We keep hearing the same thing from packing and test-bench operators. They want a six-axis collaborative arm that one fitter can put on a table beside people. They run the machines themselves and pay for every repair, so a dead joint should be swapped on site with hand tools in about an hour, from a small stock of spares. Plan on 1,500 arms a year. Parts and labour should stay near €6,500 each, with a simple electric parallel gripper included. The first customers move jars 56 mm across and 57 mm high, under 100 g.

It has to carry 5 kg, gripper included, with the load's centre up to 100 mm beyond the tool face, and reach 850 mm. Every joint should turn a full turn either way. With full load at full stretch, half a turn of the base should take no more than 1.5 s. It should return to a taught point within 0.2 mm. Keep arm and gripper under 22 kg. It gets dust and splashes, so IP54. Our control box supplies 48 V and talks RS-485; normal use should average about 200 W. If power goes, the arm must hold its load, and a trapped person must be able to get free without power.

The tables have four M8 threads on a 132 mm circle, with 8 mm locating pins on the same circle. The tool face is ISO 9409-1-50-4-M6, with an eight-pin M8 socket beside it giving 24 V, 600 mA and a few inputs and outputs. We machine, assemble and test in-house. Within reach are the usual sheet shops, forges, foundries, plastics and rubber moulders, extruders, coaters, board assemblers, and gear and motor houses.

## Design

## What the load asks of each joint

The worst case is the arm level and straight, with the load's centre 1.02 m from the shoulder axis. The load gives 5 × 1.02 = 5.1 kg m and the arm's own estimated masses another 5.6, so the shoulder holds 10.7 × 9.81 = 105 N m.

| Joint | Static need, N m | Rated / peak, N m | Gear peak, N m | Brake holds, N m |
|---|---|---|---|---|
| Base | 0 when upright | 120 / 150 | 204 | 122 |
| Shoulder | 105 | 120 / 150 | 204 | 122 |
| Elbow | 46 | 120 / 150 | 204 | 122 |
| Wrist 1 | 11.4 | 14 / 28 | 36 | 22 |
| Wrist 2 | 9 | 14 / 28 | 36 | 22 |
| Wrist 3 | near 0, load on axis | 14 / 28 | 36 | 22 |

The base sees inertia instead: about 11.5 kg m² with the rotor's share. Its 150 N m gives 13 rad/s². At 180°/s, half a turn takes 1 + 3.14/13 = 1.2 s.

## Two joint sizes, three of each

| Choice | Taken | Alternative | Why it loses |
|---|---|---|---|
| Joint sizes | two | one large size throughout | 7.4 kg more, so 26 kg in all; the shoulder would hold 166 N m against 120 rated |
| Motors | in each joint | near the base, with belts | a repair would open the drives of the joints beyond |
| Gear | strain wave | planetary | 3 arcminutes of play is 0.8 mm at 0.92 m |
| Wires | twisted through hollow axles | slip rings | six sets of wearing contacts for one turn each way |
| Brake | dropped pin and slipping wheel | spring-clamped friction disc | its magnet must beat 110 N of spring; the pin's spring needs 1.8 N |
| Housing | gravity die casting | milled from solid | a large one starts as a 5 kg block |

Two sizes mean 4,500 of each module a year, which pays for dies, and two kinds of spare joint.

The upper arm is 425 mm and the forearm 392.25 mm. With 94.65 mm of wrist and the tool pointing down, the tool axis reaches 912 mm outward and 109 mm aside, a radius of 918 mm.

## Inside a joint

A frameless 48 V motor drives a ratio of 101. The large motor gives 1.8 × 101 × 0.67 = 122 N m continuously. The small gear's own 14 N m limits the wrists. At 180°/s the motor runs at 30 × 101 = 3,030 rpm, under its 3,500.

The gear's crossed rollers carry the arm. The motor axle runs in two ball bearings: the rear one is located both ways, and the front one floats on a wave washer. The output flange holds the ring gear by its ground outside, in a collar bored in one cut with the front bearing's seat. That keeps the wave generator within 0.017 mm of the ring gear's axis.

An optical disc with 1,000 lines gives 404,000 counts per joint turn, or 0.014 mm at full stretch. A magnetic encoder on the wire tube reads the output angle directly.

## Holding without power, and letting go

When power drops, a spring pushes a 6 mm pin between the four arms of a star wheel on the motor axle. The wheel slips between two linings. In a large joint these hold 2 × 0.4 × 110 N × 13.8 mm = 1.2 N m, or 122 N m at the output. Slipping limits the shock on the gear and lets the arm give way, though only to about 215 N at 850 mm.

The coil has 108 Ω. At a steady 48 V it would take 21 W, or 128 W for six. After a 0.1 s pull-in it is held at 25% duty, about 1.3 W each. The coil's 3 W rating and the 200 W target decide this.

## Seams that open with a flat spanner

The housing's neck hides the connecting screws from above, so they are tightened from the side. Ten stand preset in the next part. The output flange passes over their heads through keyholes and is twisted home, 10° on a large joint and 12° on a small one. A radial screw locks the twist.

A slit PTFE ring then covers the heads, with a rubber ring over it. Each cap squeezes a 3 mm foam gasket to 2 mm. These seals and the cable gland serve IP54. The upper tube's two flanges are held by socket screws instead. Metal to metal they would let splashes in, so sealing compound fills the 0.1 mm gap round each rim and goes under the screw heads.

## Tubes sized by sag

The upper tube is 86 mm across with a 3 mm wall. At full reach with the tool down, a mean 70 N m over 256 mm bends it 0.39 mrad, or 0.27 mm at the tool. A 60 mm tube with the same wall would give 0.83 mm. Peak torque stresses its bored end to 150,000/14,270 = 10.5 MPa, and the pin holes to about three times that, 32 MPa, against some 95 MPa for 6061-T6 in fatigue.

The forearm tube is 75 × 2.5 mm. Both are bonded over 25 mm spigots, with two pins at each end. This avoids welding distortion.

## Materials and processes at 1,500 arms

| Pieces | Material | Process and what it asks |
|---|---|---|
| Housings, elbow counterpart | aluminium A356 | gravity die-cast, machined, painted; housing pockets have 2.5° draft |
| Caps | PC-ABS | injection moulded; 2 mm wall, 2° draft |
| Base plate, arm and tool flanges, output flanges, end plates, wire tubes, encoder hubs | aluminium 6061-T6 | turned; holes and keyholes milled |
| Arm tubes | aluminium 6061-T6 | turned, ends bored, anodised |
| Motor axles | steel 42CrMo4 | turned, seats ground |
| Star wheels; brake plates | spring steel; stainless 301 | laser-cut; wheels hardened |
| Slotted plates | aluminium 5052-H32 | laser-cut, one bend |
| Encoder brackets | aluminium 5052-H32 | flat, cut from 5 mm plate |
| Pin guides | phosphor bronze | turned, reamed |
| Slide rings; flat rings | PTFE; NBR | turned; moulded |
| Cap gaskets; wire liners; pin springs | foam; PTFE; spring steel | die-cut; cut from tube and flared; coiled |
| Boards | FR4 | reflowed |

Gears, motors, bearings, solenoids, encoder discs, magnets and sensors, fasteners and the gripper are bought. The gripper's worm keeps its hold without power. Its adapter and fingers are milled or turned here.

## Four wires from base to tool

Two power wires and a twisted bus pair run from board to board. They pass through a PTFE liner in each hollow axle and turn freely in a rubber bush. Loops share the twist over 270 mm at the base, 238 mm at the shoulder and at least 178 mm in the wrists. In the base, plug pairs part the arm cable from the joint's wires.

## Building and repairing

1. Bond the stator into the housing, then fit the gear with axle and rotor, and the output flange.
2. Stack the brake, encoder, board and slotted plate from the cap side.
3. Bond the tubes in a fixture that clocks both ends. Ream each pin hole through tube and spigot together.
4. Join the modules from the base outward, closing each keyhole seam with its seals and the upper tube's flanges with sealing compound, then fit caps and gripper.

To swap a joint, its cap and, where its wires end there, the neighbours' come off, the wires unplug and the seams open. At the upper tube's flanges the fitter renews the sealing compound. The brake and boards can be reached from the cap side.

## Check against the brief

| Target | Verdict |
|---|---|
| 5 kg, centre 100 mm out | met on static torque: 105 of 120 N m at the shoulder, 11.4 of 14 at wrist 1; the output bearings' tilting load is to be tested |
| 850 mm reach | met, 918 mm with the tool down |
| Full turn either way | missed at the elbow, where the wrist meets the arm past about 165°, and at the shoulder, where the table stops the upper arm; the other joints have the range in poses that keep the tool clear of the arm |
| Half turn in 1.5 s | met by calculation at 180°/s, 1.2 s; likely missed beside people, as 1.5 s asks at least 1.9 m/s at the tool |
| Return within 0.2 mm | to be tested |
| Under 22 kg | met, 18.9 kg with an estimated gripper |
| IP54; 200 W average | to be tested |
| 48 V, RS-485 | met: 46 V is left at the base under 32 A, and an RS-485 pair links all boards |
| Table, tool face, M8 socket | met: four 8.5 mm holes and two 8 mm pin holes on 132 mm; four M6 on 50 mm, 63 mm spigot; eight pins with 24 V, 0.6 A, four inputs, two outputs |
| Jars 56 × 57 mm | met for width, as the fingers open to 64 mm; the hold isn't shown, as only 2 mm of the drawn jar's straight side is gripped: take it deeper, on the fingers' 27 mm of flat, and test |
| Holds without power | met by calculation for an arm at rest, after a sink of about 20 mm that the buyer has yet to accept, at a lining friction of 0.4: 122 against 105 N m, and 22 against 11.4; missed for an arm on its way down, which at the planned limit of 60°/s falls another 0.07 to 0.34 m |
| Trapped person gets free | missed as long as the brake pins can't be lifted from outside the large caps |
| Joint swap in an hour | to be tested |
| €6,500 | not costed; parts must be quoted and labour timed before release; served by two module sizes, cast housings and catalogue gears |

Weak spots:

- A brake wheel can turn about 75° before it meets its pin. With shoulder, elbow and wrist 1 together, the tool may sink about 20 mm when power drops, and somewhat more while the wheels slip. An arm already dropping at 180°/s stops only after 11.5 × 3.14²/(2 × (183 − 105)) = 0.73 rad, or 0.67 m at the tool. The controller must therefore let the speeds at which shoulder, elbow and wrist 1 lower the load add up to 60°/s at most, which leaves about 0.07 m, or 0.34 m if the brake's 122 N m act without the gear's friction.
- A large joint gives way at an estimated 183 N m. That is a 215 N push at 850 mm, and more nearer the base; a lift must also carry the arm's weight. Lifting the pin by hand needs the cap off.
- There are no hard stops. The controller's limits protect the wires, whose twisting life is to be tested. The output encoder knows the angle only within one turn, so a way to remember the turn without power must be worked out.
- Contact is sensed from motor currents, not by a force sensor.
- In the supplied fingers a jar's centre lies about 195 mm beyond the tool face. There 5 kg would ask 5 × 9.81 × 0.293 = 14.4 N m of wrist 1, over its rated 14, so heavy items need a shorter grip.

## An arm that can fall on or trap someone

All four points hold up the arm's release. The model that follows has neither the pulls, the 60°/s limit nor the full turns named here.

- The brakes must be tested with worn linings, both holding and stopping from 60°/s. The fall of up to 0.34 m stays open: it needs a power reserve that lets the motors stop the arm before the pins drop, or a lower limit.
- Each large cap needs a sealed pull that lifts the brake pin without tools; a helper must hold the arm meanwhile. Still to be worked out are a link and a seal that leave the pin free to drop, as its spring presses with only 0.6 N at the end, and the force that lifts it while the star wheel bears on it with up to 1,200/29 = 41 N.
- Beside people, the controller keeps to a speed set from contact forces, which are still to be measured to ISO/TS 15066; cycles grow longer. Whether the buyer takes that, or wants a scanner that allows full speed only with nobody near, is still to be asked.
- Will the buyer accept 165° at the elbow and a shoulder stopped by the table? Full turns need a shorter forearm, so that the folded wrist stays short of the shoulder, a longer upper arm to keep the reach, wider offsets at both joints, and a tall pedestal slim enough for the elbow to swing past.

design.py (build123d, millimetres) builds the pieces and their assembly, and ends with product, the parts list, where each made piece names the folder of its shop programs. Its other words: bodies: what moves as one, the first standing still; joins: how the copies of a body hold; joints: a tree, each at 0 in the pose drawn; stops: copies that meet at the end of a range; couples: gears, screws, belts and cables; springs: their two ends; order: each copy with the way it comes from, and how far; show: about six seconds of the product at work; stands: false if it is held, hung or bolted down; mounted: what a wall, door or bench holds; yearly: how many are made in a year; spec: the ratings, loads, sizes and flows of such a product; drives: what moves each axis; tools: tool points with their payload; harnesses: wires and cables with their ends, holds and runs, cut to length; tolerances: datums, sizes and fits that matter, by piece. Part 1 of 3:

FILE: design.py
"""Six-axis collaborative arm, 5 kg payload, 850 mm reach: three large and three small joint modules, two tubes and a parallel gripper."""
from collections import defaultdict
from math import cos, pi, radians, sin, tan
from types import SimpleNamespace

from build123d import *


# ---------------------------------------------------------------- axes
SHOULDER_HEIGHT = 89.2
SHOULDER_OFFSET = 135.85  # axis 1 to the upper arm
UPPER_ARM = 425
FOREARM = 392.25
WRIST_OFFSET = 109.15  # axis 1 to axis 5
WRIST_STEP = 94.65  # from one small module to the next
TOOL_OFFSET = 82.3  # axis 5 to the tool face
ELBOW_OFFSET = SHOULDER_OFFSET + WRIST_STEP - WRIST_OFFSET
POSE = {"base": -30, "shoulder": -109, "elbow": -99, "wrist 1": -62, "wrist 2": 90, "wrist 3": 90}  # the controller's angles
CABLE_HEADING = -60
RANGE, SPEED, RATIO = 360, 180, 101  # no hard stops; past about 165 degrees of the elbow, the wrist meets the arm

# ---------------------------------------------------------------- fits, fasteners and stock
SLIP, SEAM_PLAY, GLUE_GAP, PRESS = 0.04, 0.1, 0.06, 0.02  # on the diameter
PILOT_PLAY = 0.02  # H6 bores on the gear's ground h6 pilots: with the end plate's play, the wave generator runs within 0.017 of the ring gear's axis
LEAD_IN, EDGE_BREAK, COAT_T = 0.5, 0.3, 0.02
DRAFT, POCKET_DRAFT = 1.2, 2.5
PITCH = {2: 0.4, 3: 0.5, 4: 0.7, 6: 1, 8: 1.25}
CLEARANCE = {2: 2.2, 3: 3.4, 4: 4.5, 6: 6.6}
COUNTERBORE = {3: (6, 3.4), 4: (8, 4.4), 6: (11, 6.4)}
SOCKET_HEAD = {2: (3.8, 1.5), 3: (5.5, 2.5), 4: (7, 3), 6: (10, 5)}  # ISO 4762: head, key
SET_SOCKET = {2: (0.9, 0.8), 3: (1.5, 1.2)}  # ISO 4026: key, depth
HEX_HEAD = {3: (5.5, 2, 6), 4: (7, 2.8, 8)}  # ISO 10644: flats, height, captive washer
WASHER_T = 0.5
# Seam, gear, flange, tube and set screws, standoffs and solenoids go in with medium thread locker
# Guide pins and lap pins (m6 in H7 holes) are pressed in with retaining compound
SHORT_STANDOFF_H, STANDOFF_H, LONG_STANDOFF_H, STANDOFF_AF, STANDOFF_THREAD, STANDOFF_HOLE = 8, 10, 18, 5.5, 6, 3.2
BOARD_T, BRACKET_STUD = 1.6, 10

# ---------------------------------------------------------------- joint modules
# A module's origin is where its two barrels cross; the cap is at +z, the output at -z and the side face at +x.
MODULE_SIZES = dict(  # large, small
    name=("Large", "Small"),
    step=(SHOULDER_OFFSET, WRIST_STEP),
    barrel_d=(118, 76), branch_d=(116, 75), blend=(6, 4),
    side_x=(63.5, 40.5), lip_t=(7, 5), mouth_z=(-61, -45.5), rim_z=(35, 22),
    cap_z=(63, 55), cap_tilt=(8, 0), cap_round=(12, 9), bead_h=(7, 5.5), pad_angles=((180,), (149, 188)), pad_w=(26, 18), pad_z=(24, 33), pad_taper=(5, 2),
    post_r=(48, 29), post_angles=((45, 135, 225, 315), (60, 180, 300)),
    cap_posts=((LONG_STANDOFF_H, SHORT_STANDOFF_H, SHORT_STANDOFF_H, LONG_STANDOFF_H), (STANDOFF_H,) * 3),
    flange_d=(110, 70), seam_r=(49.5, 30.5), screw=(4, 3), seam_screw=(14, 10), seam_thread=(8, 5.5), keyhole_d=(8.5, 6.7), rim_chamfer=(0.3, 0.5),
    twist=(10, 12),  # far enough that each washer leaves its entry hole and sits on both sides of the slot
    channel_w=(14, 9), eye_d=(26, 16), relief_angles=((17, -17), ()), boss_d=(9, 6.5),
    # hat-type strain wave gear, catalogue sizes 25 and 14
    gear_size=(25, 14), gear_z=(-60, -45), gear_d=(110, 70), gear_screw_r=(51, 32), gear_screws=(12, 8), gear_screw=(35, 25),
    ring_d=(85, 50), ring_bore=(63, 36), ring_h=(12, 7), ring_screw_r=(38.5, 22), ring_screws=(16, 8), ring_screw=(16, 10), pilot_h=(4, 3),
    race_d=(89, 54), roller_h=(19, 14), brim_t=(3, 2.5), wave_h=(10, 6), wave_bore=(28, 17),
    # motor, axle and bearings (bore, outside, width, inner ring)
    end_plate_t=(4, 3), end_plate_play=(0.05, SLIP), stator_d=(85, 50), stator_bore=(52, 30), stack_h=(23, 14),
    axle_d=(25, 14), axle_bore=(19, 11), axle_flats=(23.5, 13), collar_d=(33, 19.5),
    front_bearing=((25, 37, 7, 28.8), (15, 24, 5, 17.9)), rear_bearing=((30, 42, 7, 33.8), (17, 26, 5, 19.9)),
    # snap rings SB and SW (groove, width, thickness): the rear bearing takes the gear's thrust both ways
    bore_ring=((43.2, 2.3, 1.5), (27, 1.75, 1)), shaft_ring=((29.1, 2.3, 1.5), (16.2, 1.75, 1.2)),
    # wire tube, its foot (diameter, thickness) and the bearing that centres its top
    tube_d=(17, 10), tube_bore=(13, 6.5), tube_foot=((25, 2.5), (18, 2)), tube_bearing=((17, 23, 4, 19.2), (10, 15, 4, 11.8)),
    # brake between DIN 471 rings and DIN 988 spacers, and the encoders
    groove_d=(23.9, 13.4), clip_t=(1.2, 1), spacer_d=(35, 20), lining_d=(30, 19), star_hub_d=(32, 19), arm_root_w=(5, 3.6), pin_r=(29, 22), pin_angle=(270, 235),
    # two opposed disc springs (outside, bore, thickness, free height) press with 110 and 33 N, on the flat of their curve, so the stack needs no setting.
    # On two linings of friction 0.4 the brake holds 122 and 22 N m at the joint; with the gear's friction it gives way at 183 and 33, under the gear's peak
    brake_spring=((39.6, 25.5, 0.5, 1.3), (23.7, 14.3, 0.3, 0.75)), brake_squeeze=(0.6, 0.3),
    hub_d=(33, 22), disc_d=(42, 30), bracket_d=(66, 48), sensor_angle=(80, 110), lead_angle=(113, 148),
    # board, slotted plate and wires
    board_d=(106, 67), band_r=((38, 44), (21, 25)), bush_ring_d=(24, 18), meanders=(6, 4), wire_r=(51, 31), tie_r=(48.3, 28.8),
    bush_bore=(7, 4.5), bush_hole=(10, 8), liner_d=(12.7, 6.35),
    wire_loop=(((10, -45, 12), (27, -30, 10), (39, -9, 5)), ((7, -55, 9), (16, -35, 7), (22, -10, 3.5))),  # radius, angle and height over the slotted plate
    sockets=({"side power": (19, 29), "tube power": (3, 29), "side bus": (23.5, -19), "tube bus": (12.5, -17), "motor": (-18, 29), "encoder": (7, 41), "brake": (18, -44.5),
              "wrist power": (10, 17.5)},
             {"side power": (7.5, 15), "tube power": (-2.5, 16.5), "side bus": (8.5, -13), "tube bus": (0.5, -15), "motor": (-14.5, 16.5), "encoder": (0.5, 26.5), "brake": (3, -28.5)}),
    # rated: the large motor's 1.8 N m through the gear at 67%, and the small gear's own limit
    peak_torque=(150, 28), rated_torque=(120, 14), gear_torques=((140, 204, 369), (14, 36, 70)), motor_amps=(11.5, 1.8), chain_amps=(12, 5),
)
RIM_SLOPE, CAP_DRAFT, CAP_WALL, BEAD_OUT, CAP_POCKET_W, POCKET_BLEND = 24, 2, 2, 2, 7.5, 1
PAD_OUT = 0.8  # the raised pads on a cap's tall side
GASKET_T, GASKET_GAP, GASKET_W, CAP_LIP = 3, 2, 3.2, 1.2  # self-adhesive closed-cell EPDM, squeezed by a third behind the cap's lip
SEAM_ANGLES = [side * a for side in (1, -1) for a in range(30, 180, 30)]  # five screws a side
GUIDE_PIN_D, GUIDE_PIN_IN, ALIGNMENT_THREAD = 3, 3, 5
PALE_BAND, RING_T, RING_STRETCH, RING_PLAY, NECK_H, SLIT_W = 2, 1, 0.8, 0.15, 2.5, 0.5
RING_GROOVE_W, RING_GROOVE_DEPTH = 1.2, 0.7
PILOT_WALL, LINER_T = 1.5, 0.4
SHOULDER_T, SLEEVE_T, STOP_T, WINDING_H, GROOVE_PLAY = 3, 3, 2, 4, 0.05
BRACKET_T, SLOTTED_T, MEANDER_SLOT, MEANDER_ANGLE = 5, 1, 1.2, 24
STAR_T, STAR_ARMS, ARM_TIP_W, ARM_FILLET, PIN_CLEAR = 2, 4, 1.6, 3, 0.8
SPACER_T, LINING_T, BRAKE_PLATE_T = 0.5, 0.5, 1
SPRING_GAP, SPRING_T, PRELOAD = 1, 0.4, 0.3
SOLENOID_D, SOLENOID_H, NOSE_D, NOSE_PITCH, NOSE_L, POLE_H = 13, 20, 10, 0.75, 3, 9
PIN_D, PIN_PLAY, STROKE, GUIDE_D, GUIDE_L, GUIDE_HEAD_H = 6, 0.05, 3, 10, 7, 6
GUIDE_H, GUIDE_THREAD, GUIDE_DRILLED = GUIDE_L + GUIDE_HEAD_H, NOSE_L + 0.3, NOSE_L + 2 * NOSE_PITCH
PIN_L = GUIDE_H + SOLENOID_H - POLE_H
CLIP_D, CLIP_GROOVE_D, CLIP_T, CLIP_Z = 4, 1.5, 0.4, GUIDE_H + SOLENOID_H + STROKE  # DIN 6799
PIN_SPRING = dict(wire=0.35, outer=4, active_coils=8, free_length=11.5, fitted_length=7)  # 1.8 N lifted and 0.6 N dropped
DISC_T, SENSOR_EAR, MAGNET_H, MAGNET_SCREW, TAIL_D = 0.6, 8.5, 5.5, 2, 2
GREASE_D, NOTCH_R, WEB_T, EXIT_R = 2.5, 5, 2.6, 1.5
BUSH_LIP = 2
TIE_TAB_W, TIE_TAB_H, TIE_Z, TIE_NOTCH_D, BEND_R, LOOP_TIE_ANGLE = 7, 8, 4.5, 3, 1, 15
VOLTS, TAB_PITCH, TAB_H, COIL_OHMS = 48, 6, 8, 108


def stacked(j):
    """Adds the heights at which a module's parts stand, from the output to the cap."""
    j.out_z = j.side_x - j.step
    j.seam_z = j.out_z + j.lip_t
    j.flange_h = j.gear_z - j.out_z
    j.neck_top = j.mouth_z + NECK_H - j.out_z
    j.front_z = j.gear_z + 0.5 - j.front_bearing[2]
    j.tube_z = j.front_z - SPRING_GAP - j.tube_foot[1]
    j.wave_z = j.gear_z + 1.5
    j.roller_z = j.gear_z + j.ring_h
    j.brim_z = j.roller_z + j.roller_h
    j.end_plate_z = j.brim_z + j.brim_t
    j.shoulder_z = j.end_plate_z + j.end_plate_t
    j.rear_z = j.shoulder_z - STOP_T - j.rear_bearing[2]
    j.stack_z = j.shoulder_z + 1 + WINDING_H
    j.floor_z = j.stack_z + j.stack_h + STOP_T
    j.bracket_z = j.floor_z + SHORT_STANDOFF_H
    j.guide_z = j.bracket_z + BRACKET_T - GUIDE_L
    j.star_z = j.guide_z - PIN_CLEAR - STAR_T
    j.lining_z = (j.star_z - LINING_T, j.star_z + STAR_T)
    j.brake_plate_z = (j.lining_z[0] - BRAKE_PLATE_T, j.lining_z[1] + LINING_T)
    j.spring_z = j.brake_plate_z[0] - 2 * (j.brake_spring[3] - j.brake_squeeze)
    j.flats_z = j.brake_plate_z[0] - 1
    j.clip_z = (j.spring_z - SPACER_T - j.clip_t, j.brake_plate_z[1] + BRAKE_PLATE_T)
    j.hub_z = j.clip_z[1] + j.clip_t + SPACER_T
    j.disc_z = j.bracket_z + BRACKET_T + 2
    j.axle_top = j.disc_z - 0.5
    j.tube_bearing_z = j.disc_z + 1
    j.board_z = j.bracket_z + BRACKET_T + STANDOFF_H
    j.magnet_z = j.board_z + BOARD_T + 0.5
    j.slotted_z = j.board_z + BOARD_T + STANDOFF_H
    j.end_plate_d = j.gear_d - j.end_plate_play
    j.room_d = j.barrel_d - 7.5
    j.sensor_r = j.disc_d / 2 + 4
    j.disc_seat_d = j.axle_d + 4
    j.magnet_bore = j.tube_d - 1
    j.magnet_d = j.magnet_bore + 6
    j.bush_d = j.bush_hole + 2 * BUSH_LIP
    j.bend_x = j.tie_r - SLOTTED_T - BEND_R
    j.spot_d = j.branch_d - 0.4
    j.chip_x = j.magnet_d / 2 + 2.5
    j.grease_r = j.ring_bore / 2 - 3
    j.gear_thread = j.gear_screw - (j.shoulder_z - j.roller_z) + 1.5
    j.gear_angles = [(k + 0.5) * 360 / j.gear_screws for k in range(j.gear_screws)]
    j.ring_angles = [(k + 0.5) * 360 / j.ring_screws for k in range(j.ring_screws)]
    j.cap_seats = [j.slotted_z + SLOTTED_T + h + CAP_WALL for h in j.cap_posts]
    j.rim = Plane.XY.offset(j.rim_z).rotated((0, -RIM_SLOPE, 0))
    j.side = Plane((j.side_x, 0, 0), x_dir=(0, 0, 1), z_dir=(1, 0, 0))  # a seam's x points to its alignment screw
    return j


LARGE, SMALL = (stacked(SimpleNamespace(**{key: pair[k] for key, pair in MODULE_SIZES.items()})) for k in (0, 1))

# ---------------------------------------------------------------- base, arms and tool flange
BASE_D, FOOT_T, BASE_BOLT_R, BASE_BOLT_HOLE, BASE_PIN_D, BASE_ROOM_D, BASE_FLOOR_T = 149, 7, 66, 8.5, 8, 80, 2.5
BASE_SEAM_ANGLE = 165  # the cable passes between two screws
BASE_SEAM = Plane.XY.offset(SHOULDER_HEIGHT + LARGE.out_z).rotated((0, 0, BASE_SEAM_ANGLE))
GLAND = Plane((56.5, 0, 9), x_dir=(0, 1, 0), z_dir=(1, 0, 0))
GLAND_M, GLAND_PITCH, GLAND_NOTCH_W, GLAND_AF, CABLE_D = 12, 1.5, 22, 15, 7.8
GLAND_IN, GLAND_THREAD, GLAND_DRILLED = 15, 21, 24  # the gland's long thread lines the wall where the cores leave the jacket
TIE_MOUNT_X, TIE_MOUNT_W, TIE_MOUNT_H, BASE_PLUGS_Y = -31, 12.5, 3.2, (14, 28)
CORNERS = (45, 135, 225, 315)
UPPER_TUBE_D, UPPER_TUBE_WALL, TUBE_FLANGE_T, FLARE_R, FLANGE_SCREW_SEAT = 86, 3, 5, 8, 10
TUBE_FLANGE_H = LARGE.lip_t + TUBE_FLANGE_T + FLARE_R + 1
UPPER_TUBE_L = UPPER_ARM - 2 * (LARGE.side_x + TUBE_FLANGE_H)
SPIGOT_L, SPIGOT_WALL, LAP_STOCK = 25, 3, 0.6  # bonded laps in the bored ends of the tubes
LAP_PINS, LAP_PIN_D, LAP_PIN_L = (10, 17), 3, 6  # two pins clock each lap and back its bond
FORE_TUBE_D, FORE_TUBE_WALL = 75, 2.5
FORE_SPIGOT_D = FORE_TUBE_D - 2 * FORE_TUBE_WALL + LAP_STOCK - 2 * GLUE_GAP
ELBOW_SEAM = Plane.XY.offset(ELBOW_OFFSET + LARGE.out_z)
ELBOW_DEPTH, ELBOW_TAPER, ELBOW_ROUND, ELBOW_STRAIGHT, ELBOW_WALL, ELBOW_BRANCH = 42, 8, 46, 20, 4.3, 66
FORE_TUBE_L = FOREARM - ELBOW_BRANCH - SMALL.side_x - SMALL.neck_top
TOOL_H = TOOL_OFFSET + SMALL.out_z
TOOL_SPIGOT_D, TOOL_SPIGOT_H, TOOL_RECESS_D, TOOL_RECESS_H, TOOL_BOLT_R, TOOL_THREAD, TOOL_PIN_D, TOOL_PIN_IN = 63, 6.5, 31.5, 6, 25, 8, 6, 6  # ISO 9409-1-50-4-M6
TOOL_ROOM_D, TOOL_LEDGE, TOOL_WELL_D, TOOL_WELL, TOOL_BOARD_D, TOOL_BOARD_SCREW_R, TOOL_BOARD_THREAD = 52, 14, 36, 18.5, 50, 21.5, 4.5
TOOL_BOARD_SOCKETS = {"power": (-14, -4), "tool": (-3, 12.5), "bus": (-15, 4.6)}
TOOL_LINE_Z, TOOL_LINE_W = -4, 0.5  # a vee of 90 degrees, which leaves the hand no square edge
TOOL_SOCKET = Plane((SMALL.branch_d / 2 - 0.5, 0, -7.5), x_dir=(0, 1, 0), z_dir=(1, 0, 0))  # M8, eight pins, IEC 61076-2-104
SOCKET_M, SOCKET_PITCH, SOCKET_THREAD, SOCKET_DRILLED, SOCKET_SEAT_D, SOCKET_OUT = 8, 1, 8, 13, 12, 8.5
SOCKET_IN, SOCKET_NUT_AF, SOCKET_NUT_H, SOCKET_BORE, KEY_W = 6, 10, 2, 5.5, 1
PLUG_H, PLUG_D, PLUG_TAIL, PLUG_NUT_D, PLUG_NUT_H = 15.5, 8.5, 22, 10, 6  # angled: it stays within 55 of axis 6, and passes wrist 1
PLUG_RIBS = (14, 16.5, 19)  # grooves of its strain relief

# ---------------------------------------------------------------- gripper
ADAPTER_T, ADAPTER_PILOT = 10, 3
GRIPPER, GRIPPER_LEAD_Z = (40, 24, 98), 35
GRIPPER_SCREWS = [(x, y) for x in (-8, 8) for y in (-7, 7)]
JAW_X, JAW_H, JAW_TAB, JAW_STROKE, JAW_OPEN = 13, 7, 22, 6, 2  # on the jar, each jaw still has JAW_OPEN to go
FINGER_W, FINGER_L, FINGER_T, FINGER_SCREW_Z, FINGER_THROAT_R = 20, 62, 5, 14, 8
ITEM_D, ITEM_H, ITEM_HELD = 56, 57, 10
FINGER_STEP = ITEM_D / 2 - JAW_X - JAW_OPEN


# ================================================================ features that pieces share
def polar(r, angle, z=0):
    return Vector(r * cos(radians(angle)), r * sin(radians(angle)), z)


def circle_of(r, angles, z=0):
    return [Pos(polar(r, a, z)) for a in angles]


def flare(height, angle=DRAFT):
    """What draft adds to a diameter over a height."""
    return 2 * height * tan(radians(angle))


def section(*corners):
    """Half section of a round piece from (diameter, z) corners; a third number is a chamfer or, if negative, a radius."""
    with BuildSketch(Plane.XZ) as half:
        with BuildLine():
            Polyline([(d / 2, z) for d, z, *_ in corners], close=True)
        make_face()
        for d, z, size in (c for c in corners if len(c) == 3):
            corner = half.vertices().sort_by_distance((d / 2, z, 0))[0]
            if size > 0:
                chamfer(corner, size)
            else:
                fillet(corner, -size)
    return half.sketch


def annulus(outside, inside=0, z=0):
    with BuildSketch(Plane.XY.offset(z)) as face:
        Circle(outside / 2)
        if inside:
            Circle(inside / 2, mode=Mode.SUBTRACT)
    return face.sketch


def hexagon(flats, z=0):
    with BuildSketch(Plane.XY.offset(z)) as face:
        RegularPolygon(flats / 2, 6, major_radius=False)
    return face.sketch


def arc_slot(r, start, end, width):
    with BuildSketch() as slot:
        SlotArc(Edge.make_three_point_arc(polar(r, start), polar(r, (start + end) / 2), polar(r, end)), width)
    return slot.sketch


def drill_cut(d, depth, mouth_d=0, mouth_depth=0):
    """What a 140 degree drill takes out below z = 0, widened at the mouth by a tap or reamer."""
    mouth = [(mouth_d, 0), (mouth_d, -mouth_depth), (d, -mouth_depth)] if mouth_d else [(d, 0)]
    with BuildPart() as cut:
        revolve(section((0, 0), *mouth, (d, -depth), (0, -depth - d / 2 * tan(radians(20)))), Axis.Z)
    return cut.part


def tapped_holes(places, m, depth, pitch=None, drilled=None):
    pitch = pitch or PITCH[m]
    cut = drill_cut(m - pitch, drilled or depth + 2 * pitch, m, depth)
    with Locations(places):
        add(cut, mode=Mode.SUBTRACT)


def reamed_holes(places, d, depth):
    cut = drill_cut(d - 0.2, depth + 0.7, d, depth)
    with Locations(places):
        add(cut, mode=Mode.SUBTRACT)


def plain_holes(places, d):
    with Locations(places):
        Hole(d / 2)


def from_below(places):
    return [p * Rot(X=180) for p in places]


def alignment_place(j, d):
    return Pos(d / 2, 0, j.lip_t / 2) * Rot(Y=90)


def recess_corners(j, z=0):
    """The recess of a seam, which pilots an output flange."""
    return [(j.branch_d, z + j.lip_t, j.rim_chamfer), (j.flange_d, z + j.lip_t, LEAD_IN), (j.flange_d, z)]


def recess_cut(j):
    """What the mill takes from a cast seam: the recess, and the bright chamfer round the rim."""
    rim_d = j.branch_d - 2 * j.rim_chamfer
    return section((0, j.lip_t + 1), (rim_d + 2, j.lip_t + 1), (rim_d + 2, j.lip_t - 1), (rim_d, j.lip_t), *recess_corners(j)[1:], (0, 0))


def seam_holes(j, seam):
    """Ten threads, the guide pin's hole and the alignment screw's hole of the part that takes an output flange."""
    tapped_holes([seam.location * p for p in circle_of(j.seam_r, SEAM_ANGLES)], j.screw, j.seam_thread)
    reamed_holes([seam.location * Pos(-j.seam_r, 0)], GUIDE_PIN_D, GUIDE_PIN_IN)
    with Locations(seam.location * alignment_place(j, j.spot_d)):
        Cylinder(COUNTERBORE[3][0] / 2, 3, align=(Align.CENTER, Align.CENTER, Align.MIN), mode=Mode.SUBTRACT)
        Hole(1.6, 3.5)


def keyholes(j):
    """Slots through a flange's lip: the screw heads pass at the wide ends, and the twist stops at the narrow ones."""
    slots = [arc_slot(j.seam_r, a, a + j.twist, CLEARANCE[j.screw]) for a in SEAM_ANGLES]
    with BuildSketch() as pattern:
        add([*slots, arc_slot(j.seam_r, 180, 180 + j.twist, GUIDE_PIN_D + 0.2)])
        with Locations(circle_of(j.seam_r, [a + j.twist for a in SEAM_ANGLES])):
            Circle(j.keyhole_d / 2)
    return pattern.sketch


# ================================================================ housing
def housing_skin(j, stock=0):
    """Two barrels that blend into a T, cut on a slant for the cap."""
    with BuildPart() as skin:
        Cylinder(j.barrel_d / 2, 1.5 * j.barrel_d, rotation=(0, 0, 180))
        Cylinder(j.branch_d / 2, j.side_x + j.lip_t + stock, rotation=(0, 90, 0), align=(Align.CENTER, Align.CENTER, Align.MIN))
        fillet(skin.edges().filter_by(GeomType.BSPLINE), j.blend)
        split(bisect_by=j.rim.offset(stock), keep=Keep.BOTTOM)
        split(bisect_by=Plane.XY.offset(j.mouth_z - stock), keep=Keep.TOP)
    return skin.part


def cap_room(j):
    """The hollow under the cap, with the ribbed moat round the motor's sleeve."""
    bottom, top, sleeve_d = j.shoulder_z + SHOULDER_T, j.barrel_d * 0.6, j.stator_d + 2 * SLEEVE_T
    ribs = {a: j.gear_thread + 2 for a in j.gear_angles} | {a: j.floor_z - bottom for a in j.post_angles}
    with BuildPart() as room:
        revolve(section((0, j.floor_z), (sleeve_d, j.floor_z), (sleeve_d + flare(j.floor_z - bottom, POCKET_DRAFT), bottom, -1.5),
                        (j.room_d - flare(j.floor_z - bottom), bottom, -1.5), (j.room_d + flare(top - j.floor_z), top), (0, top)), Axis.Z)
        for angle, height in ribs.items():
            with BuildSketch(Plane.XY.offset(bottom).rotated((0, 0, angle))):
                with Locations(((sleeve_d + j.room_d) / 4, 0)):
                    Rectangle((j.room_d - sleeve_d) / 2 + 6, j.boss_d + flare(height, POCKET_DRAFT))
            extrude(amount=height, taper=POCKET_DRAFT, mode=Mode.SUBTRACT)
    return room.part


def side_pockets(j):
    """The pockets between the ribs of the side face, and the channel that leads the wires up to the cap."""
    face, deep = j.side.offset(1), j.side_x * 0.42
    between_bosses = [arc_slot(j.seam_r, side * a - 4, side * a + 4, j.boss_d - 1) for side in (1, -1) for a in (45, 75, 105, 135)]
    channel_l = j.flange_d / 2 - 2 - j.channel_w / 2
    with BuildPart() as pockets:
        with BuildSketch(face) as sectors:
            Circle(j.seam_r - j.boss_d / 2 - WEB_T)
            Circle(j.eye_d / 2 + 3, mode=Mode.SUBTRACT)
            with PolarLocations(j.seam_r / 2, 12):
                Rectangle(j.seam_r, WEB_T, mode=Mode.SUBTRACT)
            Polygon((0, 0), polar(2 * j.seam_r, -30), polar(2 * j.seam_r, 30), align=None, mode=Mode.SUBTRACT)
            fillet(sectors.vertices(), WEB_T / 2)
            add(between_bosses)
            for angle in j.relief_angles:
                with Locations(polar(j.seam_r - 2, angle)):
                    SlotOverall(11, 7, rotation=angle)
        for pocket in sectors.sketch.faces():
            extrude(pocket if pocket.normal_at().X < 0 else -pocket, amount=deep, taper=POCKET_DRAFT)
        Cylinder(j.barrel_d / 2 - 0.5, j.barrel_d, rotation=(0, 0, 180), mode=Mode.SUBTRACT)
        with BuildSketch(Plane(face.origin, face.x_dir, -face.z_dir)) as channel:
            with Locations((channel_l / 2, 0)):
                SlotCenterToCenter(channel_l, j.channel_w)
            Circle(j.eye_d / 2)
        extrude(channel.sketch, amount=j.side_x - j.stator_d / 2 - SLEEVE_T - 1, taper=POCKET_DRAFT)
    return pockets.part


def bore_corners(j):
    """Seats for the gear and the stator, from the mouth inward."""
    stop_d = j.stator_d - 3
    return [(j.gear_d, j.mouth_z, EDGE_BREAK), (j.gear_d, j.shoulder_z), (j.stator_d, j.shoulder_z, LEAD_IN), (j.stator_d, j.floor_z - STOP_T),
            (stop_d, j.floor_z - STOP_T), (stop_d, j.floor_z + 1)]


def neck_corners(j, z):
    """Seats for the slide ring and the flat ring, and the groove that takes the flat ring's bead."""
    low, high, groove_z = j.barrel_d - 4 * RING_T, j.barrel_d - 2 * RING_T, z + NECK_H - RING_GROOVE_W
    groove_d = high - 2 * RING_GROOVE_DEPTH
    return [(low, z, EDGE_BREAK), (low, z + RING_T), (high, z + RING_T), (high, groove_z), (groove_d, groove_z + RING_GROOVE_DEPTH), (groove_d, z + NECK_H)]


def make_housing(j):
    with BuildPart() as housing:
        add(housing_skin(j))
        add(cap_room(j), mode=Mode.SUBTRACT)
        add(side_pockets(j), mode=Mode.SUBTRACT)
        outside = j.barrel_d + 3 * j.blend
        revolve(section((0, j.floor_z + 1), *bore_corners(j)[::-1], *neck_corners(j, j.mouth_z), (outside, j.mouth_z + NECK_H),
                        (outside, j.mouth_z - 1), (0, j.mouth_z - 1)), Axis.Z, mode=Mode.SUBTRACT)
        revolve(j.side.location * recess_cut(j), Axis.X, mode=Mode.SUBTRACT)
        tapped_holes(from_below(circle_of(j.gear_screw_r, j.gear_angles, j.shoulder_z)), j.screw, j.gear_thread)
        tapped_holes(circle_of(j.post_r, j.post_angles, j.floor_z), 3, STANDOFF_THREAD + 1)
        seam_holes(j, j.side)
    return housing.part


# ================================================================ cap and seals
def screw_pockets(j, inset):
    for angle, seat in zip(j.post_angles, j.cap_seats):
        with BuildSketch(Plane.XY.offset(seat - inset).rotated((0, 0, angle))) as pocket:
            with Locations((j.post_r + 10, 0)):
                SlotCenterToCenter(20, CAP_POCKET_W + 2 * inset)
        extrude(pocket.sketch, amount=12, taper=-8, mode=Mode.SUBTRACT)
        if not inset:
            fillet(edges(Select.NEW), POCKET_BLEND)


def cap_dome(j, inset=0):
    """The cap's outside or, set in by its wall, its inside."""
    height = j.cap_z + 20
    with BuildPart() as dome:
        Cone(j.barrel_d / 2 - inset, (j.barrel_d - flare(height, CAP_DRAFT)) / 2 - inset, height, align=(Align.CENTER, Align.CENTER, Align.MIN))
        split(bisect_by=Plane.XY.offset(j.cap_z).rotated((0, -j.cap_tilt, 0)).offset(-inset), keep=Keep.BOTTOM)
        fillet(dome.faces().sort_by(Axis.Z)[-1].edges(), j.cap_round - inset)
        screw_pockets(j, inset)
    return dome.part


def slanted_drum(j, d, over_rim):
    with BuildPart() as drum:
        revolve(section((0, 0), (d, 0), (d - flare(j.barrel_d, 0.6), j.barrel_d), (0, j.barrel_d)), Axis.Z)
        split(bisect_by=j.rim.offset(over_rim), keep=Keep.BOTTOM)
    return drum.part


def cap_skin(j):
    with BuildPart() as bead:
        add(slanted_drum(j, j.barrel_d + 2 * BEAD_OUT, j.bead_h))
        fillet(bead.faces().filter_by(GeomType.PLANE).sort_by(Axis.Z)[-1].edges(), 1.2)
    with BuildPart() as pad:
        pad_d = j.barrel_d + 2 * PAD_OUT
        revolve(section((0, 0), (pad_d, 0), (pad_d - flare(j.barrel_d, CAP_DRAFT), j.barrel_d), (0, j.barrel_d)), Axis.Z)
        with BuildSketch():
            with Locations([Rot(Z=a) * Pos(X=j.barrel_d / 2) for a in j.pad_angles]):
                Rectangle(10, j.pad_w)
        extrude(amount=j.pad_z, taper=j.pad_taper, mode=Mode.INTERSECT)
    with BuildPart() as skin:
        add([cap_dome(j), bead.part, pad.part])
        split(bisect_by=j.rim, keep=Keep.TOP)
    return skin.part


def cap_hollow(j):
    """The inside of the dome, the gasket's seat, and a step that cores out the bead."""
    with BuildPart() as hollow:
        add(slanted_drum(j, j.barrel_d - 3, j.bead_h - CAP_WALL))
        screw_pockets(j, CAP_WALL)
        add([cap_dome(j, CAP_WALL), slanted_drum(j, j.barrel_d + 2 * (BEAD_OUT - CAP_LIP), GASKET_GAP)])
    return hollow.part


def make_cap(j):
    with BuildPart() as cap:
        add(cap_skin(j))
        add(cap_hollow(j), mode=Mode.SUBTRACT)
        plain_holes(circle_of(j.post_r, j.post_angles), CLEARANCE[3])
    return cap.part


def gasket_outline(j):
    """An oval of four arcs, which lies on the slanted rim."""
    b = j.barrel_d / 2
    a = b / cos(radians(RIM_SLOPE))
    diagonal = (a * a + b * b) ** 0.5
    end_r = diagonal * (diagonal - a + b) / (2 * a)
    x, y = a - end_r + end_r * b / diagonal, end_r * a / diagonal
    with BuildSketch() as oval:
        with BuildLine():
            for s in (1, -1):
                ThreePointArc((s * x, -s * y), (s * a, 0), (s * x, s * y))
                ThreePointArc((s * x, s * y), (0, s * b), (-s * x, s * y))
        make_face()
        offset(amount=-GASKET_W, mode=Mode.SUBTRACT)
    return oval.sketch


def make_cap_gasket(j):
    with BuildPart() as gasket:
        extrude(gasket_outline(j), GASKET_T, dir=(0, 0, 1))
    return gasket.part


def slide_ring_section(j):
    """A plain band, flush with the neck, that passes behind the rim of the alignment screw's head."""
    bore, outside, top = j.barrel_d - 4 * RING_T + SEAM_PLAY + round(SLIT_W / pi, 2), j.barrel_d - 2 * RING_T, j.mouth_z + RING_T - RING_PLAY - j.seam_z
    return section((bore, 0), (outside, 0), (outside, top), (bore, top))


def make_slide_ring(j):
    """Slit, so that it opens and goes round the seam once the screws are tight; the flat ring draws the slit shut."""
    with BuildPart() as ring:
        revolve(slide_ring_section(j), Axis.Z)
        with Locations((j.barrel_d / 2, 0)):
            Box(10, SLIT_W, 20, mode=Mode.SUBTRACT)
    return ring.part


def make_ring(outside, inside, height):
    with BuildPart() as ring:
        extrude(annulus(outside, inside), height)
    return ring.part


def make_flat_ring(j):
    """A band that is stretched on over the slide ring, with a bead that snaps into the neck's groove; its bore is drawn as moulded."""
    bore, top = j.barrel_d - 2 * RING_T - RING_STRETCH, j.neck_top - j.lip_t - PALE_BAND
    bead_d, bead_z = bore - 2 * RING_GROOVE_DEPTH, top - RING_GROOVE_W
    with BuildPart() as ring:
        revolve(section((bore, 0), (j.barrel_d, 0), (j.barrel_d, top), (bead_d, top), (bead_d, bead_z + RING_GROOVE_DEPTH), (bore, bead_z)), Axis.Z)
    return ring.part


# ================================================================ drive train
def output_flange_section(j):
    """A collar takes the ring gear by its ground outside; it is bored in one cut with the front bearing's seat."""
    seat_d, floor = j.front_bearing[1], j.front_z - SPRING_GAP - j.out_z
    lip_d, neck_d, top, foot_d, ledge = j.flange_d - SEAM_PLAY, j.ring_d + 2 * PILOT_WALL, j.flange_h + j.pilot_h, j.tube_foot[0], j.tube_z - j.out_z
    return section((j.tube_bore, 0, -EXIT_R), (lip_d, 0, LEAD_IN), (lip_d, j.lip_t, EDGE_BREAK), (neck_d, j.lip_t, -0.5), (neck_d, top, EDGE_BREAK), (j.ring_d, top, EDGE_BREAK),
                   (j.ring_d, j.flange_h), (seat_d, j.flange_h, EDGE_BREAK), (seat_d, floor), (foot_d, floor, EDGE_BREAK), (foot_d, ledge), (j.tube_bore, ledge))


def flange_pin_place(j, z):
    """The dowel that clocks the flange to the ring gear, between two screws"""
    return Pos(-j.ring_screw_r, 0, z)


def make_output_flange(j):
    with BuildPart() as flange:
        revolve(output_flange_section(j), Axis.Z)
        extrude(keyholes(j), j.lip_t, dir=(0, 0, 1), mode=Mode.SUBTRACT)
        with Locations(from_below(circle_of(j.ring_screw_r, j.ring_angles))):
            CounterBoreHole(CLEARANCE[j.screw] / 2, COUNTERBORE[j.screw][0] / 2, COUNTERBORE[j.screw][1])
        # the alignment screw's thread goes on as the gear's grease way
        tapped_holes([alignment_place(j, j.flange_d)], 3, ALIGNMENT_THREAD, drilled=j.flange_d / 2 - j.grease_r)
        with Locations((j.grease_r, 0, j.flange_h)):
            add(drill_cut(GREASE_D, j.flange_h - j.lip_t / 2), mode=Mode.SUBTRACT)
        reamed_holes([flange_pin_place(j, j.flange_h)], GUIDE_PIN_D, GUIDE_PIN_IN)
    return flange.part


def wire_tube_section(j):
    """Its foot is bonded flat in the output flange; at the top it runs in a ball bearing, and a shoulder carries the encoder's magnet."""
    foot_d, foot_t, shoulder = j.tube_foot[0] - GLUE_GAP, j.tube_foot[1], j.magnet_z - j.tube_z
    shank_d, seat_d, top = j.tube_d - PRESS, j.magnet_bore - SLIP, shoulder + MAGNET_H
    return section((j.tube_bore, 0, EDGE_BREAK), (foot_d, 0, EDGE_BREAK), (foot_d, foot_t, EDGE_BREAK), (shank_d, foot_t, -0.5), (shank_d, shoulder), (seat_d, shoulder),
                   (seat_d, top, EDGE_BREAK), (j.tube_bore, top, LEAD_IN))


def make_wire_tube(j):
    with BuildPart() as tube:
        revolve(wire_tube_section(j), Axis.Z)
    return tube.part


def make_wire_liner(j):
    """A PTFE sleeve through flange and wire tube, flared over both mouths, so that the twisting wires touch no metal."""
    bore, top, mouth_d, top_d = j.liner_d - 2 * LINER_T, j.magnet_z + MAGNET_H - j.out_z, j.tube_bore + 2 * EXIT_R + 1, j.magnet_bore - 0.6
    with BuildPart() as liner:
        revolve(section((bore, -LINER_T, -EXIT_R - LINER_T), (mouth_d, -LINER_T), (mouth_d, 0), (j.liner_d, 0, -EXIT_R),
                        (j.liner_d, top, -LEAD_IN), (top_d, top), (top_d, top + LINER_T), (bore, top + LINER_T, -LEAD_IN - LINER_T)), Axis.Z)
    return liner.part


def end_plate_section(j):
    """The rear bearing lies between its lip and a snap ring."""
    seat_d, top, (groove_d, _, ring_t) = j.rear_bearing[1] - PRESS / 2, j.end_plate_t, j.bore_ring
    high = j.rear_z - j.end_plate_z
    low = high - ring_t - GROOVE_PLAY
    return section((seat_d, low - STOP_T, LEAD_IN), (seat_d + 6, low - STOP_T, LEAD_IN), (seat_d + 6, 0, -0.5), (j.end_plate_d, 0, EDGE_BREAK), (j.end_plate_d, top, LEAD_IN),
                   (seat_d - 3, top, EDGE_BREAK), (seat_d - 3, top - STOP_T), (seat_d, top - STOP_T), (seat_d, high), (groove_d, high), (groove_d, low), (seat_d, low))


def make_end_plate(j):
    with BuildPart() as plate:
        revolve(end_plate_section(j), Axis.Z)
        plain_holes(circle_of(j.gear_screw_r, j.gear_angles), CLEARANCE[j.screw])
    return plate.part


def axle_seats(j):
    """Diameter, start and end of the seats for front bearing, wave generator, rear bearing and rotor."""
    return [(j.front_bearing[0] + PRESS / 2, j.front_z, j.gear_z + 0.5), (j.wave_bore + 2 * PRESS, j.gear_z + 0.5, j.wave_z + j.wave_h),
            (j.rear_bearing[0] + PRESS / 2, j.rear_z, j.stack_z - 1), (j.axle_d - SLIP, j.stack_z - 1, j.axle_top)]


def groove_corners(d, groove_d, low, width):
    return [(d, low), (groove_d, low), (groove_d, low + width), (d, low + width)]


def axle_section(j, stock=0):
    front, wave, rear, rotor = ((d + 2 * stock, low, high) for d, low, high in axle_seats(j))
    ring_groove = groove_corners(rear[0], j.shaft_ring[0], j.rear_z + j.rear_bearing[2], j.shaft_ring[2] + GROOVE_PLAY)
    clip_grooves = [corner for low in (j.clip_z[0], j.clip_z[1] - 0.1) for corner in groove_corners(rotor[0], j.groove_d, low, j.clip_t + 0.1)]  # DIN 471
    return section((j.axle_bore, front[1], EDGE_BREAK), (front[0], front[1], LEAD_IN), (front[0], front[2]), (wave[0], wave[1], EDGE_BREAK), (wave[0], wave[2]),
                   (j.collar_d, wave[2]), (j.collar_d, rear[1]), (rear[0], rear[1]), *ring_groove, (rear[0], rear[2], EDGE_BREAK), (rotor[0], rotor[1]),
                   *clip_grooves, (rotor[0], rotor[2], LEAD_IN), (j.axle_bore, rotor[2], EDGE_BREAK))


def make_motor_axle(j):
    """Two flats drive the brake plates and seat the encoder hub's set screw."""
    with BuildPart() as axle:
        revolve(axle_section(j), Axis.Z)
        with BuildSketch(Plane.XY.offset(j.flats_z)):
            with PolarLocations(j.axle_flats / 2 + 1, 2):
                Rectangle(2, j.axle_d)
        extrude(amount=j.axle_top - j.flats_z, mode=Mode.SUBTRACT)
    return axle.part


def make_snap_ring(outside, inside, thick):
    with BuildPart() as ring:
        extrude(annulus(outside, inside), thick)
        Box(outside, round(outside / 6), 4 * thick, align=(Align.MIN, Align.CENTER, Align.CENTER), mode=Mode.SUBTRACT)
    return ring.part


def make_bore_ring(j):
    groove_d, width, thick = j.bore_ring
    return make_snap_ring(groove_d, groove_d - 2 * width, thick)


def make_shaft_ring(j):
    groove_d, width, thick = j.shaft_ring
    return make_snap_ring(groove_d + 2 * width, groove_d, thick)


def make_ring_gear(j):
    """Circular spline, in one with the crossed roller bearing's inner ring."""
    pilot_d, top = j.ring_d - PILOT_PLAY, j.ring_h + j.roller_h - 0.5
    with BuildPart() as ring:
        revolve(section((j.ring_bore, 0, EDGE_BREAK), (pilot_d, 0, EDGE_BREAK), (pilot_d, j.ring_h + 3.5), (j.race_d - 0.1, j.ring_h + 3.5), (j.race_d - 0.1, top),
                        (j.ring_bore + 2, top), (j.ring_bore + 2, j.ring_h + 1), (j.ring_bore, j.ring_h + 1)), Axis.Z)
        with Locations(circle_of(j.ring_screw_r, j.ring_angles)):
            Hole(j.screw / 2, j.ring_h)
        with Locations(flange_pin_place(j, 0)):
            Hole((GUIDE_PIN_D + SEAM_PLAY) / 2, GUIDE_PIN_IN + 1)
    return ring.part


def make_output_bearing(j):
    """The crossed roller bearing's outer ring."""
    with BuildPart() as ring:
        revolve(section((j.race_d + 2, 0), (j.gear_d - PILOT_PLAY, 0, EDGE_BREAK), (j.gear_d - PILOT_PLAY, j.roller_h), (j.race_d, j.roller_h), (j.race_d, 3.4), (j.ring_d + 1, 3.4),
                        (j.ring_d + 1, 2.5), (j.race_d + 2, 2.5)), Axis.Z)
        plain_holes(circle_of(j.gear_screw_r, j.gear_angles), CLEARANCE[j.screw])
    return ring.part


def make_lip_seal(j):
    with BuildPart() as seal:
        revolve(section((j.race_d + 2, 0), (j.race_d + 2, 2.5), (j.race_d, 2.5), (j.race_d, 0.8), (j.ring_d + 2.2, 0.8), (j.ring_d + 1, 2.2), (j.ring_d - PILOT_PLAY, 2), (j.ring_d + 1.4, 0)), Axis.Z)
    return seal.part


def make_flexspline(j):
    """A hat whose 200 teeth, like the ring gear's 202, are left smooth"""
    cup_d, bottom = j.ring_bore - 0.2, j.wave_z - j.brim_z
    with BuildPart() as hat:
        revolve(section((cup_d - 1, bottom), (cup_d, bottom), (cup_d, 0.5), (j.race_d + 1, 0.5), (j.race_d + 1, 0), (j.gear_d - PILOT_PLAY, 0), (j.gear_d - PILOT_PLAY, j.brim_t),
                        (j.race_d + 1, j.brim_t), (j.race_d + 1, 1), (cup_d - 1, 1)), Axis.Z)
        plain_holes(circle_of(j.gear_screw_r, j.gear_angles), CLEARANCE[j.screw])
    return hat.part


def make_wave_generator(j):
    """The elliptical plug with its thin bearing, drawn round"""
    return make_ring(j.ring_bore - 1.3, j.wave_bore, j.wave_h)


def make_stator(j):
    iron_d, coil_d, coil_bore, top = j.stator_d - GLUE_GAP, j.stator_d - 4, j.stator_bore + 2, j.stack_h + WINDING_H
    with BuildPart() as stator:
        revolve(section((j.stator_bore, 0), (coil_bore, 0), (coil_bore, -WINDING_H, -2), (coil_d, -WINDING_H, -2), (coil_d, 0), (iron_d, 0), (iron_d, j.stack_h, LEAD_IN),
                        (coil_d, j.stack_h), (coil_d, top), (coil_bore, top, -2), (coil_bore, j.stack_h), (j.stator_bore, j.stack_h)), Axis.Z)
    return stator.part


def make_rotor(j):
    """A steel hub with ten magnets, recessed under the brake."""
    with BuildPart() as rotor:
        with BuildSketch():
            Circle(j.stator_bore / 2 - 0.5)
            Circle(j.axle_d / 2, mode=Mode.SUBTRACT)
            with PolarLocations(j.stator_bore / 2, 10):
                Rectangle(5, 1.2, mode=Mode.SUBTRACT)
        extrude(amount=j.stack_h + 2)
        extrude(annulus(j.spacer_d + 2, z=j.stack_h), 2, mode=Mode.SUBTRACT)
    return rotor.part


def raceway(d, width):
    return [(d, 0), (d, width / 2 - 1), (d - width / 5, width / 2, -1), (d, width / 2 + 1), (d, width)]


def make_bearing_inner(bearing):
    bore, _, width, ring_d = bearing
    with BuildPart() as ring:
        revolve(section((bore, 0, EDGE_BREAK), *raceway(ring_d, width), (bore, width, EDGE_BREAK)), Axis.Z)
    return ring.part


def make_bearing_outer(bearing):
    """The outer ring in one with its balls and its two seals, which keep the gear's grease from the brake"""
    _, outside, width, ring_d = bearing
    with BuildPart() as ring:
        revolve(section((outside, 0, EDGE_BREAK), (outside, width, EDGE_BREAK), *raceway(ring_d + 0.02, width)[::-1]), Axis.Z)
    return ring.part


def make_wave_spring(outside, inside):
    """Three waves, drawn a little higher than their gap; the free washer is higher still"""
    rise = SPRING_GAP + PRELOAD - SPRING_T
    with BuildPart() as spring:
        for start in range(0, 360, 120):
            rims = [Edge.make_spline([polar(d / 2, a, rise * sin(radians(1.5 * a)) ** 2) for a in range(start, start + 121, 15)],
                                     tangents=[polar(1, start + 90), polar(1, start + 210)]) for d in (inside, outside)]
            extrude(Face.make_surface_from_curves(*rims), SPRING_T, dir=(0, 0, 1))
    return spring.part


# ================================================================ brake and encoders
def make_brake_spring(j):
    """Drawn squeezed, but a little higher than it sits"""
    outside, bore, thick, free = j.brake_spring
    high = free - j.brake_squeeze + PRELOAD / 2
    with BuildPart() as spring:
        revolve(section((bore, 0), (outside, high - thick), (outside, high), (bore, thick)), Axis.Z)
    return spring.part


def brake_plate_outline(j):
    """Keyed on the axle's flats, so that the brake slips on its linings and nowhere else."""
    with BuildSketch() as bore:
        Circle(j.axle_d / 2 + 0.1)
        Rectangle(j.axle_flats + 0.2, j.lining_d, mode=Mode.INTERSECT)
    with BuildSketch() as plate:
        Circle(j.lining_d / 2)
        add(bore.sketch, mode=Mode.SUBTRACT)
    return plate.sketch


def make_brake_plate(j):
    with BuildPart() as plate:
        extrude(brake_plate_outline(j), BRAKE_PLATE_T, dir=(0, 0, 1))
    return plate.part


def star_outline(j):
    """A light hub with long tapered arms, hardened: arm and hub share the wheel's strike on the pin at full speed, and spring back."""
    tip_r, root_r = j.pin_r + 1, j.star_hub_d / 2
    with BuildSketch() as star:
        Circle(root_r)
        with PolarLocations(0, STAR_ARMS):
            Polygon((root_r - 1, -j.arm_root_w / 2), (tip_r, -ARM_TIP_W / 2), (tip_r, ARM_TIP_W / 2), (root_r - 1, j.arm_root_w / 2), align=None)
        fillet([v for v in star.vertices() if Vector(v).length < root_r + 1], ARM_FILLET)
        Circle(j.axle_d / 2 + 0.1, mode=Mode.SUBTRACT)
    return star.sketch


def make_star_wheel(j):
    with BuildPart() as star:
        extrude(star_outline(j), STAR_T, dir=(0, 0, 1))
    return star.part


def make_retaining_ring(j):
    r = j.groove_d / 2
    with BuildPart() as ring:
        with BuildSketch():
            with Locations((-0.4, 0)):
                Circle(r + 2 * j.clip_t)
            with Locations((r + 1.6, 2.4), (r + 1.6, -2.4)):
                Circle(1.8)
                Circle(0.8, mode=Mode.SUBTRACT)
            Circle(r, mode=Mode.SUBTRACT)
            Rectangle(2 * r, 1.6, align=(Align.MIN, Align.CENTER), mode=Mode.SUBTRACT)
        extrude(amount=j.clip_t)
    return ring.part


def pin_guide_section():
    seat_d = GUIDE_D + PRESS
    return section((PIN_D, 0), (seat_d, 0, LEAD_IN), (seat_d, GUIDE_L), (SOLENOID_D, GUIDE_L), (SOLENOID_D, GUIDE_H, EDGE_BREAK), (PIN_D, GUIDE_H))


def make_pin_guide():
    """Pressed through the bracket, it guides the pin down to just over the star wheel and takes the strike; the solenoid screws into its head."""
    with BuildPart() as guide:
        revolve(pin_guide_section(), Axis.Z)
        tapped_holes([Pos(Z=GUIDE_H)], NOSE_D, GUIDE_THREAD, NOSE_PITCH, drilled=GUIDE_DRILLED)
    return guide.part


def make_solenoid():
    """It only lifts: its bore stands clear of the pin. The spring lies in a pocket of the pole, which ends the stroke."""
    bore, pole, pocket_d, tail_hole = PIN_D + 0.2, SOLENOID_H - POLE_H, PIN_SPRING["outer"] + 0.3, TAIL_D + 0.4
    seat = pole + PIN_SPRING["fitted_length"]
    with BuildPart() as solenoid:
        revolve(section((bore, -NOSE_L, EDGE_BREAK), (NOSE_D, -NOSE_L, EDGE_BREAK), (NOSE_D, 0), (SOLENOID_D, 0), (SOLENOID_D, SOLENOID_H, LEAD_IN), (tail_hole, SOLENOID_H),
                        (tail_hole, seat), (pocket_d, seat), (pocket_d, pole), (bore, pole)), Axis.Z)
    return solenoid.part


def make_brake_pin():
    """The solenoid's plunger, lifted as under power. The clip on its tail ends the drop, and is the grip to release the brake by hand."""
    groove, top = groove_corners(TAIL_D, CLIP_GROOVE_D, CLIP_Z - GROOVE_PLAY, CLIP_T + GROOVE_PLAY), CLIP_Z + 2
    with BuildPart() as pin:
        revolve(section((0, 0), (PIN_D - PIN_PLAY, 0, EDGE_BREAK), (PIN_D - PIN_PLAY, PIN_L, EDGE_BREAK), (TAIL_D, PIN_L), *groove, (TAIL_D, top, EDGE_BREAK), (0, top)), Axis.Z)
    return pin.part


def make_pin_spring():
    return make_ring(PIN_SPRING["outer"], PIN_SPRING["outer"] - 2 * PIN_SPRING["wire"], PIN_SPRING["fitted_length"])

def make_pin_clip():
    with BuildPart() as clip:
        extrude(annulus(CLIP_D, CLIP_GROOVE_D), CLIP_T)
        Box(CLIP_D, 0.85 * CLIP_GROOVE_D, 2, align=(Align.MIN, Align.CENTER, Align.CENTER), mode=Mode.SUBTRACT)
    return clip.part


def encoder_hub_section(j):
    """It carries the code disc outside and the wire tube's bearing inside."""
    seat, ledge, bearing_d = j.disc_z - j.hub_z, j.tube_bearing_z - j.hub_z, j.tube_bearing[1] + PRESS
    top = ledge + j.tube_bearing[2]
    return section((j.axle_d, 0, EDGE_BREAK), (j.hub_d, 0, EDGE_BREAK), (j.hub_d, seat), (j.disc_seat_d, seat), (j.disc_seat_d, top, EDGE_BREAK), (bearing_d, top, EDGE_BREAK),
                   (bearing_d, ledge), (j.tube_bearing[1] - 2, ledge), (j.tube_bearing[1] - 2, seat), (j.axle_d, seat))


def set_screw_place(j, r):
    return Pos(r, 0, (j.disc_z - j.hub_z) / 2) * Rot(Y=90)


def make_encoder_hub(j):
    with BuildPart() as hub:
        revolve(encoder_hub_section(j), Axis.Z)
        with Locations(set_screw_place(j, j.hub_d / 2)):
            Hole(1.5, 6)
    return hub.part


def sensor_screws(j, z=0):
    return [Rot(Z=j.sensor_angle) * Pos(j.sensor_r, y, z) for y in (-SENSOR_EAR, SENSOR_EAR)]


def bracket_outline(j):
    """A spider on the standoffs that carries the pin's guide and the encoder sensor. It lifts off over the code disc."""
    with BuildSketch() as spider:
        Circle(j.bracket_d / 2)
        for angle, r, width in [*[(a, j.post_r, 8) for a in j.post_angles], (j.pin_angle, j.pin_r, GUIDE_D + 8)]:
            with Locations(polar(r / 2, angle)):
                SlotCenterToCenter(r, width, rotation=angle)
        Circle(j.disc_d / 2 + 0.5, mode=Mode.SUBTRACT)
    return spider.sketch


def make_encoder_bracket(j):
    with BuildPart() as bracket:
        extrude(bracket_outline(j), BRACKET_T, dir=(0, 0, 1))
        plain_holes(sensor_screws(j), 2)
        plain_holes(circle_of(j.post_r, j.post_angles), STANDOFF_HOLE)
        plain_holes(circle_of(j.pin_r, [j.pin_angle]), GUIDE_D)
    return bracket.part


def make_encoder_sensor():
    """A light barrier that straddles the disc; its origin lies between its two screws."""
    with BuildPart() as sensor:
        with Locations((-1.5, 0, 3.25)):
            Box(11, 12, 6.5)
        with BuildSketch():
            SlotCenterToCenter(2 * SENSOR_EAR, 5, rotation=90)
        extrude(amount=2)
        with Locations((-6, 0, 2 + DISC_T / 2)):
            Box(5.4, 12, DISC_T + 1, mode=Mode.SUBTRACT)
        plain_holes([Pos(0, -SENSOR_EAR), Pos(0, SENSOR_EAR)], CLEARANCE[2])
    return sensor.part


def magnet_screw_place(j):
    return Pos(j.magnet_d / 2, 0, MAGNET_H - 2.3) * Rot(Y=90)


def make_encoder_magnet(j):
    """Its hub comes off the wire tube, so that the board can be lifted out."""
    with BuildPart() as magnet:
        extrude(annulus(j.magnet_d, j.magnet_bore), MAGNET_H)
        with Locations(magnet_screw_place(j)):
            Hole(MAGNET_SCREW / 2, 5)
    return magnet.part


def make_angle_sensor():
    with BuildPart() as chip:
        Box(3, 3, 0.9, align=(Align.CENTER, Align.CENTER, Align.MIN))
    return chip.part


# ================================================================ board, slotted plate and bush
def drive_board_outline(j):
    """Round, with notches for the solenoid, the wires from the side face and the motor's and encoder's leads."""
    with BuildSketch() as board:
        Circle(j.board_d / 2)
        notches = [(j.pin_angle, j.pin_r, SOLENOID_D + 2), *[(a, j.wire_r + 1, 2 * NOTCH_R) for a in (0, j.sensor_angle, j.lead_angle)]]
        for angle, r, width in notches:
            with Locations(polar(r + 15, angle)):
                SlotCenterToCenter(30, width, rotation=angle, mode=Mode.SUBTRACT)
        Circle(j.tube_d / 2 + 1, mode=Mode.SUBTRACT)
    return board.sketch


def make_drive_board(j):
    with BuildPart() as board:
        extrude(drive_board_outline(j), BOARD_T, dir=(0, 0, 1))
        plain_holes(circle_of(j.post_r, j.post_angles), STANDOFF_HOLE)
    return board.part


def slotted_outline(j):
    """A band on the standoffs, from which two meanders spring to the ring that holds the wire bush."""
    (inner, outer), ring_r = j.band_r, j.bush_ring_d / 2
    pitch = (inner - ring_r - MEANDER_SLOT) / (j.meanders - 1)
    band = arc_slot((inner + outer) / 2, min(j.post_angles[1], 180 - MEANDER_ANGLE), 360 + j.post_angles[0], outer - inner)
    slots = []
    for k in range(j.meanders):
        r, side = ring_r + MEANDER_SLOT / 2 + k * pitch, (-1) ** k
        bridge = 2.6 / radians(r)
        slots += [arc_slot(r, a + side * (MEANDER_ANGLE + 10), a - side * (MEANDER_ANGLE - bridge), MEANDER_SLOT) for a in (0, 180)]
    with BuildSketch() as plate:
        with PolarLocations(0, 2):
            Polygon((1, 0), polar(2 * outer, -MEANDER_ANGLE), polar(2 * outer, MEANDER_ANGLE), align=None)
        Circle(inner + 1, mode=Mode.INTERSECT)
        add(slots, mode=Mode.SUBTRACT)
        Circle(ring_r)
        add(band)
        for angle in j.post_angles:
            with Locations(polar(j.post_r - 1.5, angle)):
                SlotCenterToCenter(3, 7.5, rotation=angle)
        with Locations(circle_of(j.post_r, j.post_angles)):
            Circle(CLEARANCE[3] / 2, mode=Mode.SUBTRACT)
        with Locations(polar(j.pin_r, j.pin_angle)):
            Circle(SOLENOID_D / 2 + 3.2)
            Circle(SOLENOID_D / 2 + 0.5, mode=Mode.SUBTRACT)
        with Locations((j.bend_x, 0)):
            Rectangle(j.bend_x - outer + 1, TIE_TAB_W, align=(Align.MAX, Align.CENTER))
        Circle(j.bush_hole / 2, mode=Mode.SUBTRACT)
    return plate.sketch


def tie_tab(start):
    """The tab that the wires from the side face are tied to, from a height on; x runs up it."""
    with BuildSketch() as tab:
        with Locations((start, 0)):
            Rectangle(TIE_TAB_H - start, TIE_TAB_W, align=(Align.MIN, Align.CENTER))
        with Locations((TIE_Z, -TIE_TAB_W / 2), (TIE_Z, TIE_TAB_W / 2)):
            Circle(TIE_NOTCH_D / 2, mode=Mode.SUBTRACT)
    return tab.sketch


def make_slotted_plate(j):
    bend_z = SLOTTED_T + BEND_R
    upright = Plane((j.tie_r, 0, 0), x_dir=(0, 0, 1), z_dir=(-1, 0, 0)) * tie_tab(bend_z)
    with BuildPart() as plate:
        extrude(slotted_outline(j), SLOTTED_T, dir=(0, 0, 1))
        revolve(plate.faces().sort_by(Axis.X)[-1], Axis((j.bend_x, 0, bend_z), (0, -1, 0)), 90)
        extrude(upright, SLOTTED_T, dir=(-1, 0, 0))
    return plate.part


def make_wire_bush(j):
    """A split rubber grommet. It goes round the wires and is pushed into the plate; it keeps them on the axis and lets them turn."""
    waist_d, top = j.bush_hole + PRELOAD, SLOTTED_T + BUSH_LIP
    with BuildPart() as bush:
        revolve(section((j.bush_bore, -BUSH_LIP, -1), (j.bush_d, -BUSH_LIP, -1.5), (j.bush_d, 0), (waist_d, 0), (waist_d, SLOTTED_T), (j.bush_d, SLOTTED_T), (j.bush_d, top, -1.5),
                        (j.bush_bore, top, -1.5)), Axis.Z)
        Box(PRELOAD, j.bush_d, 10, align=(Align.CENTER, Align.MIN, Align.CENTER), mode=Mode.SUBTRACT)
    return bush.part
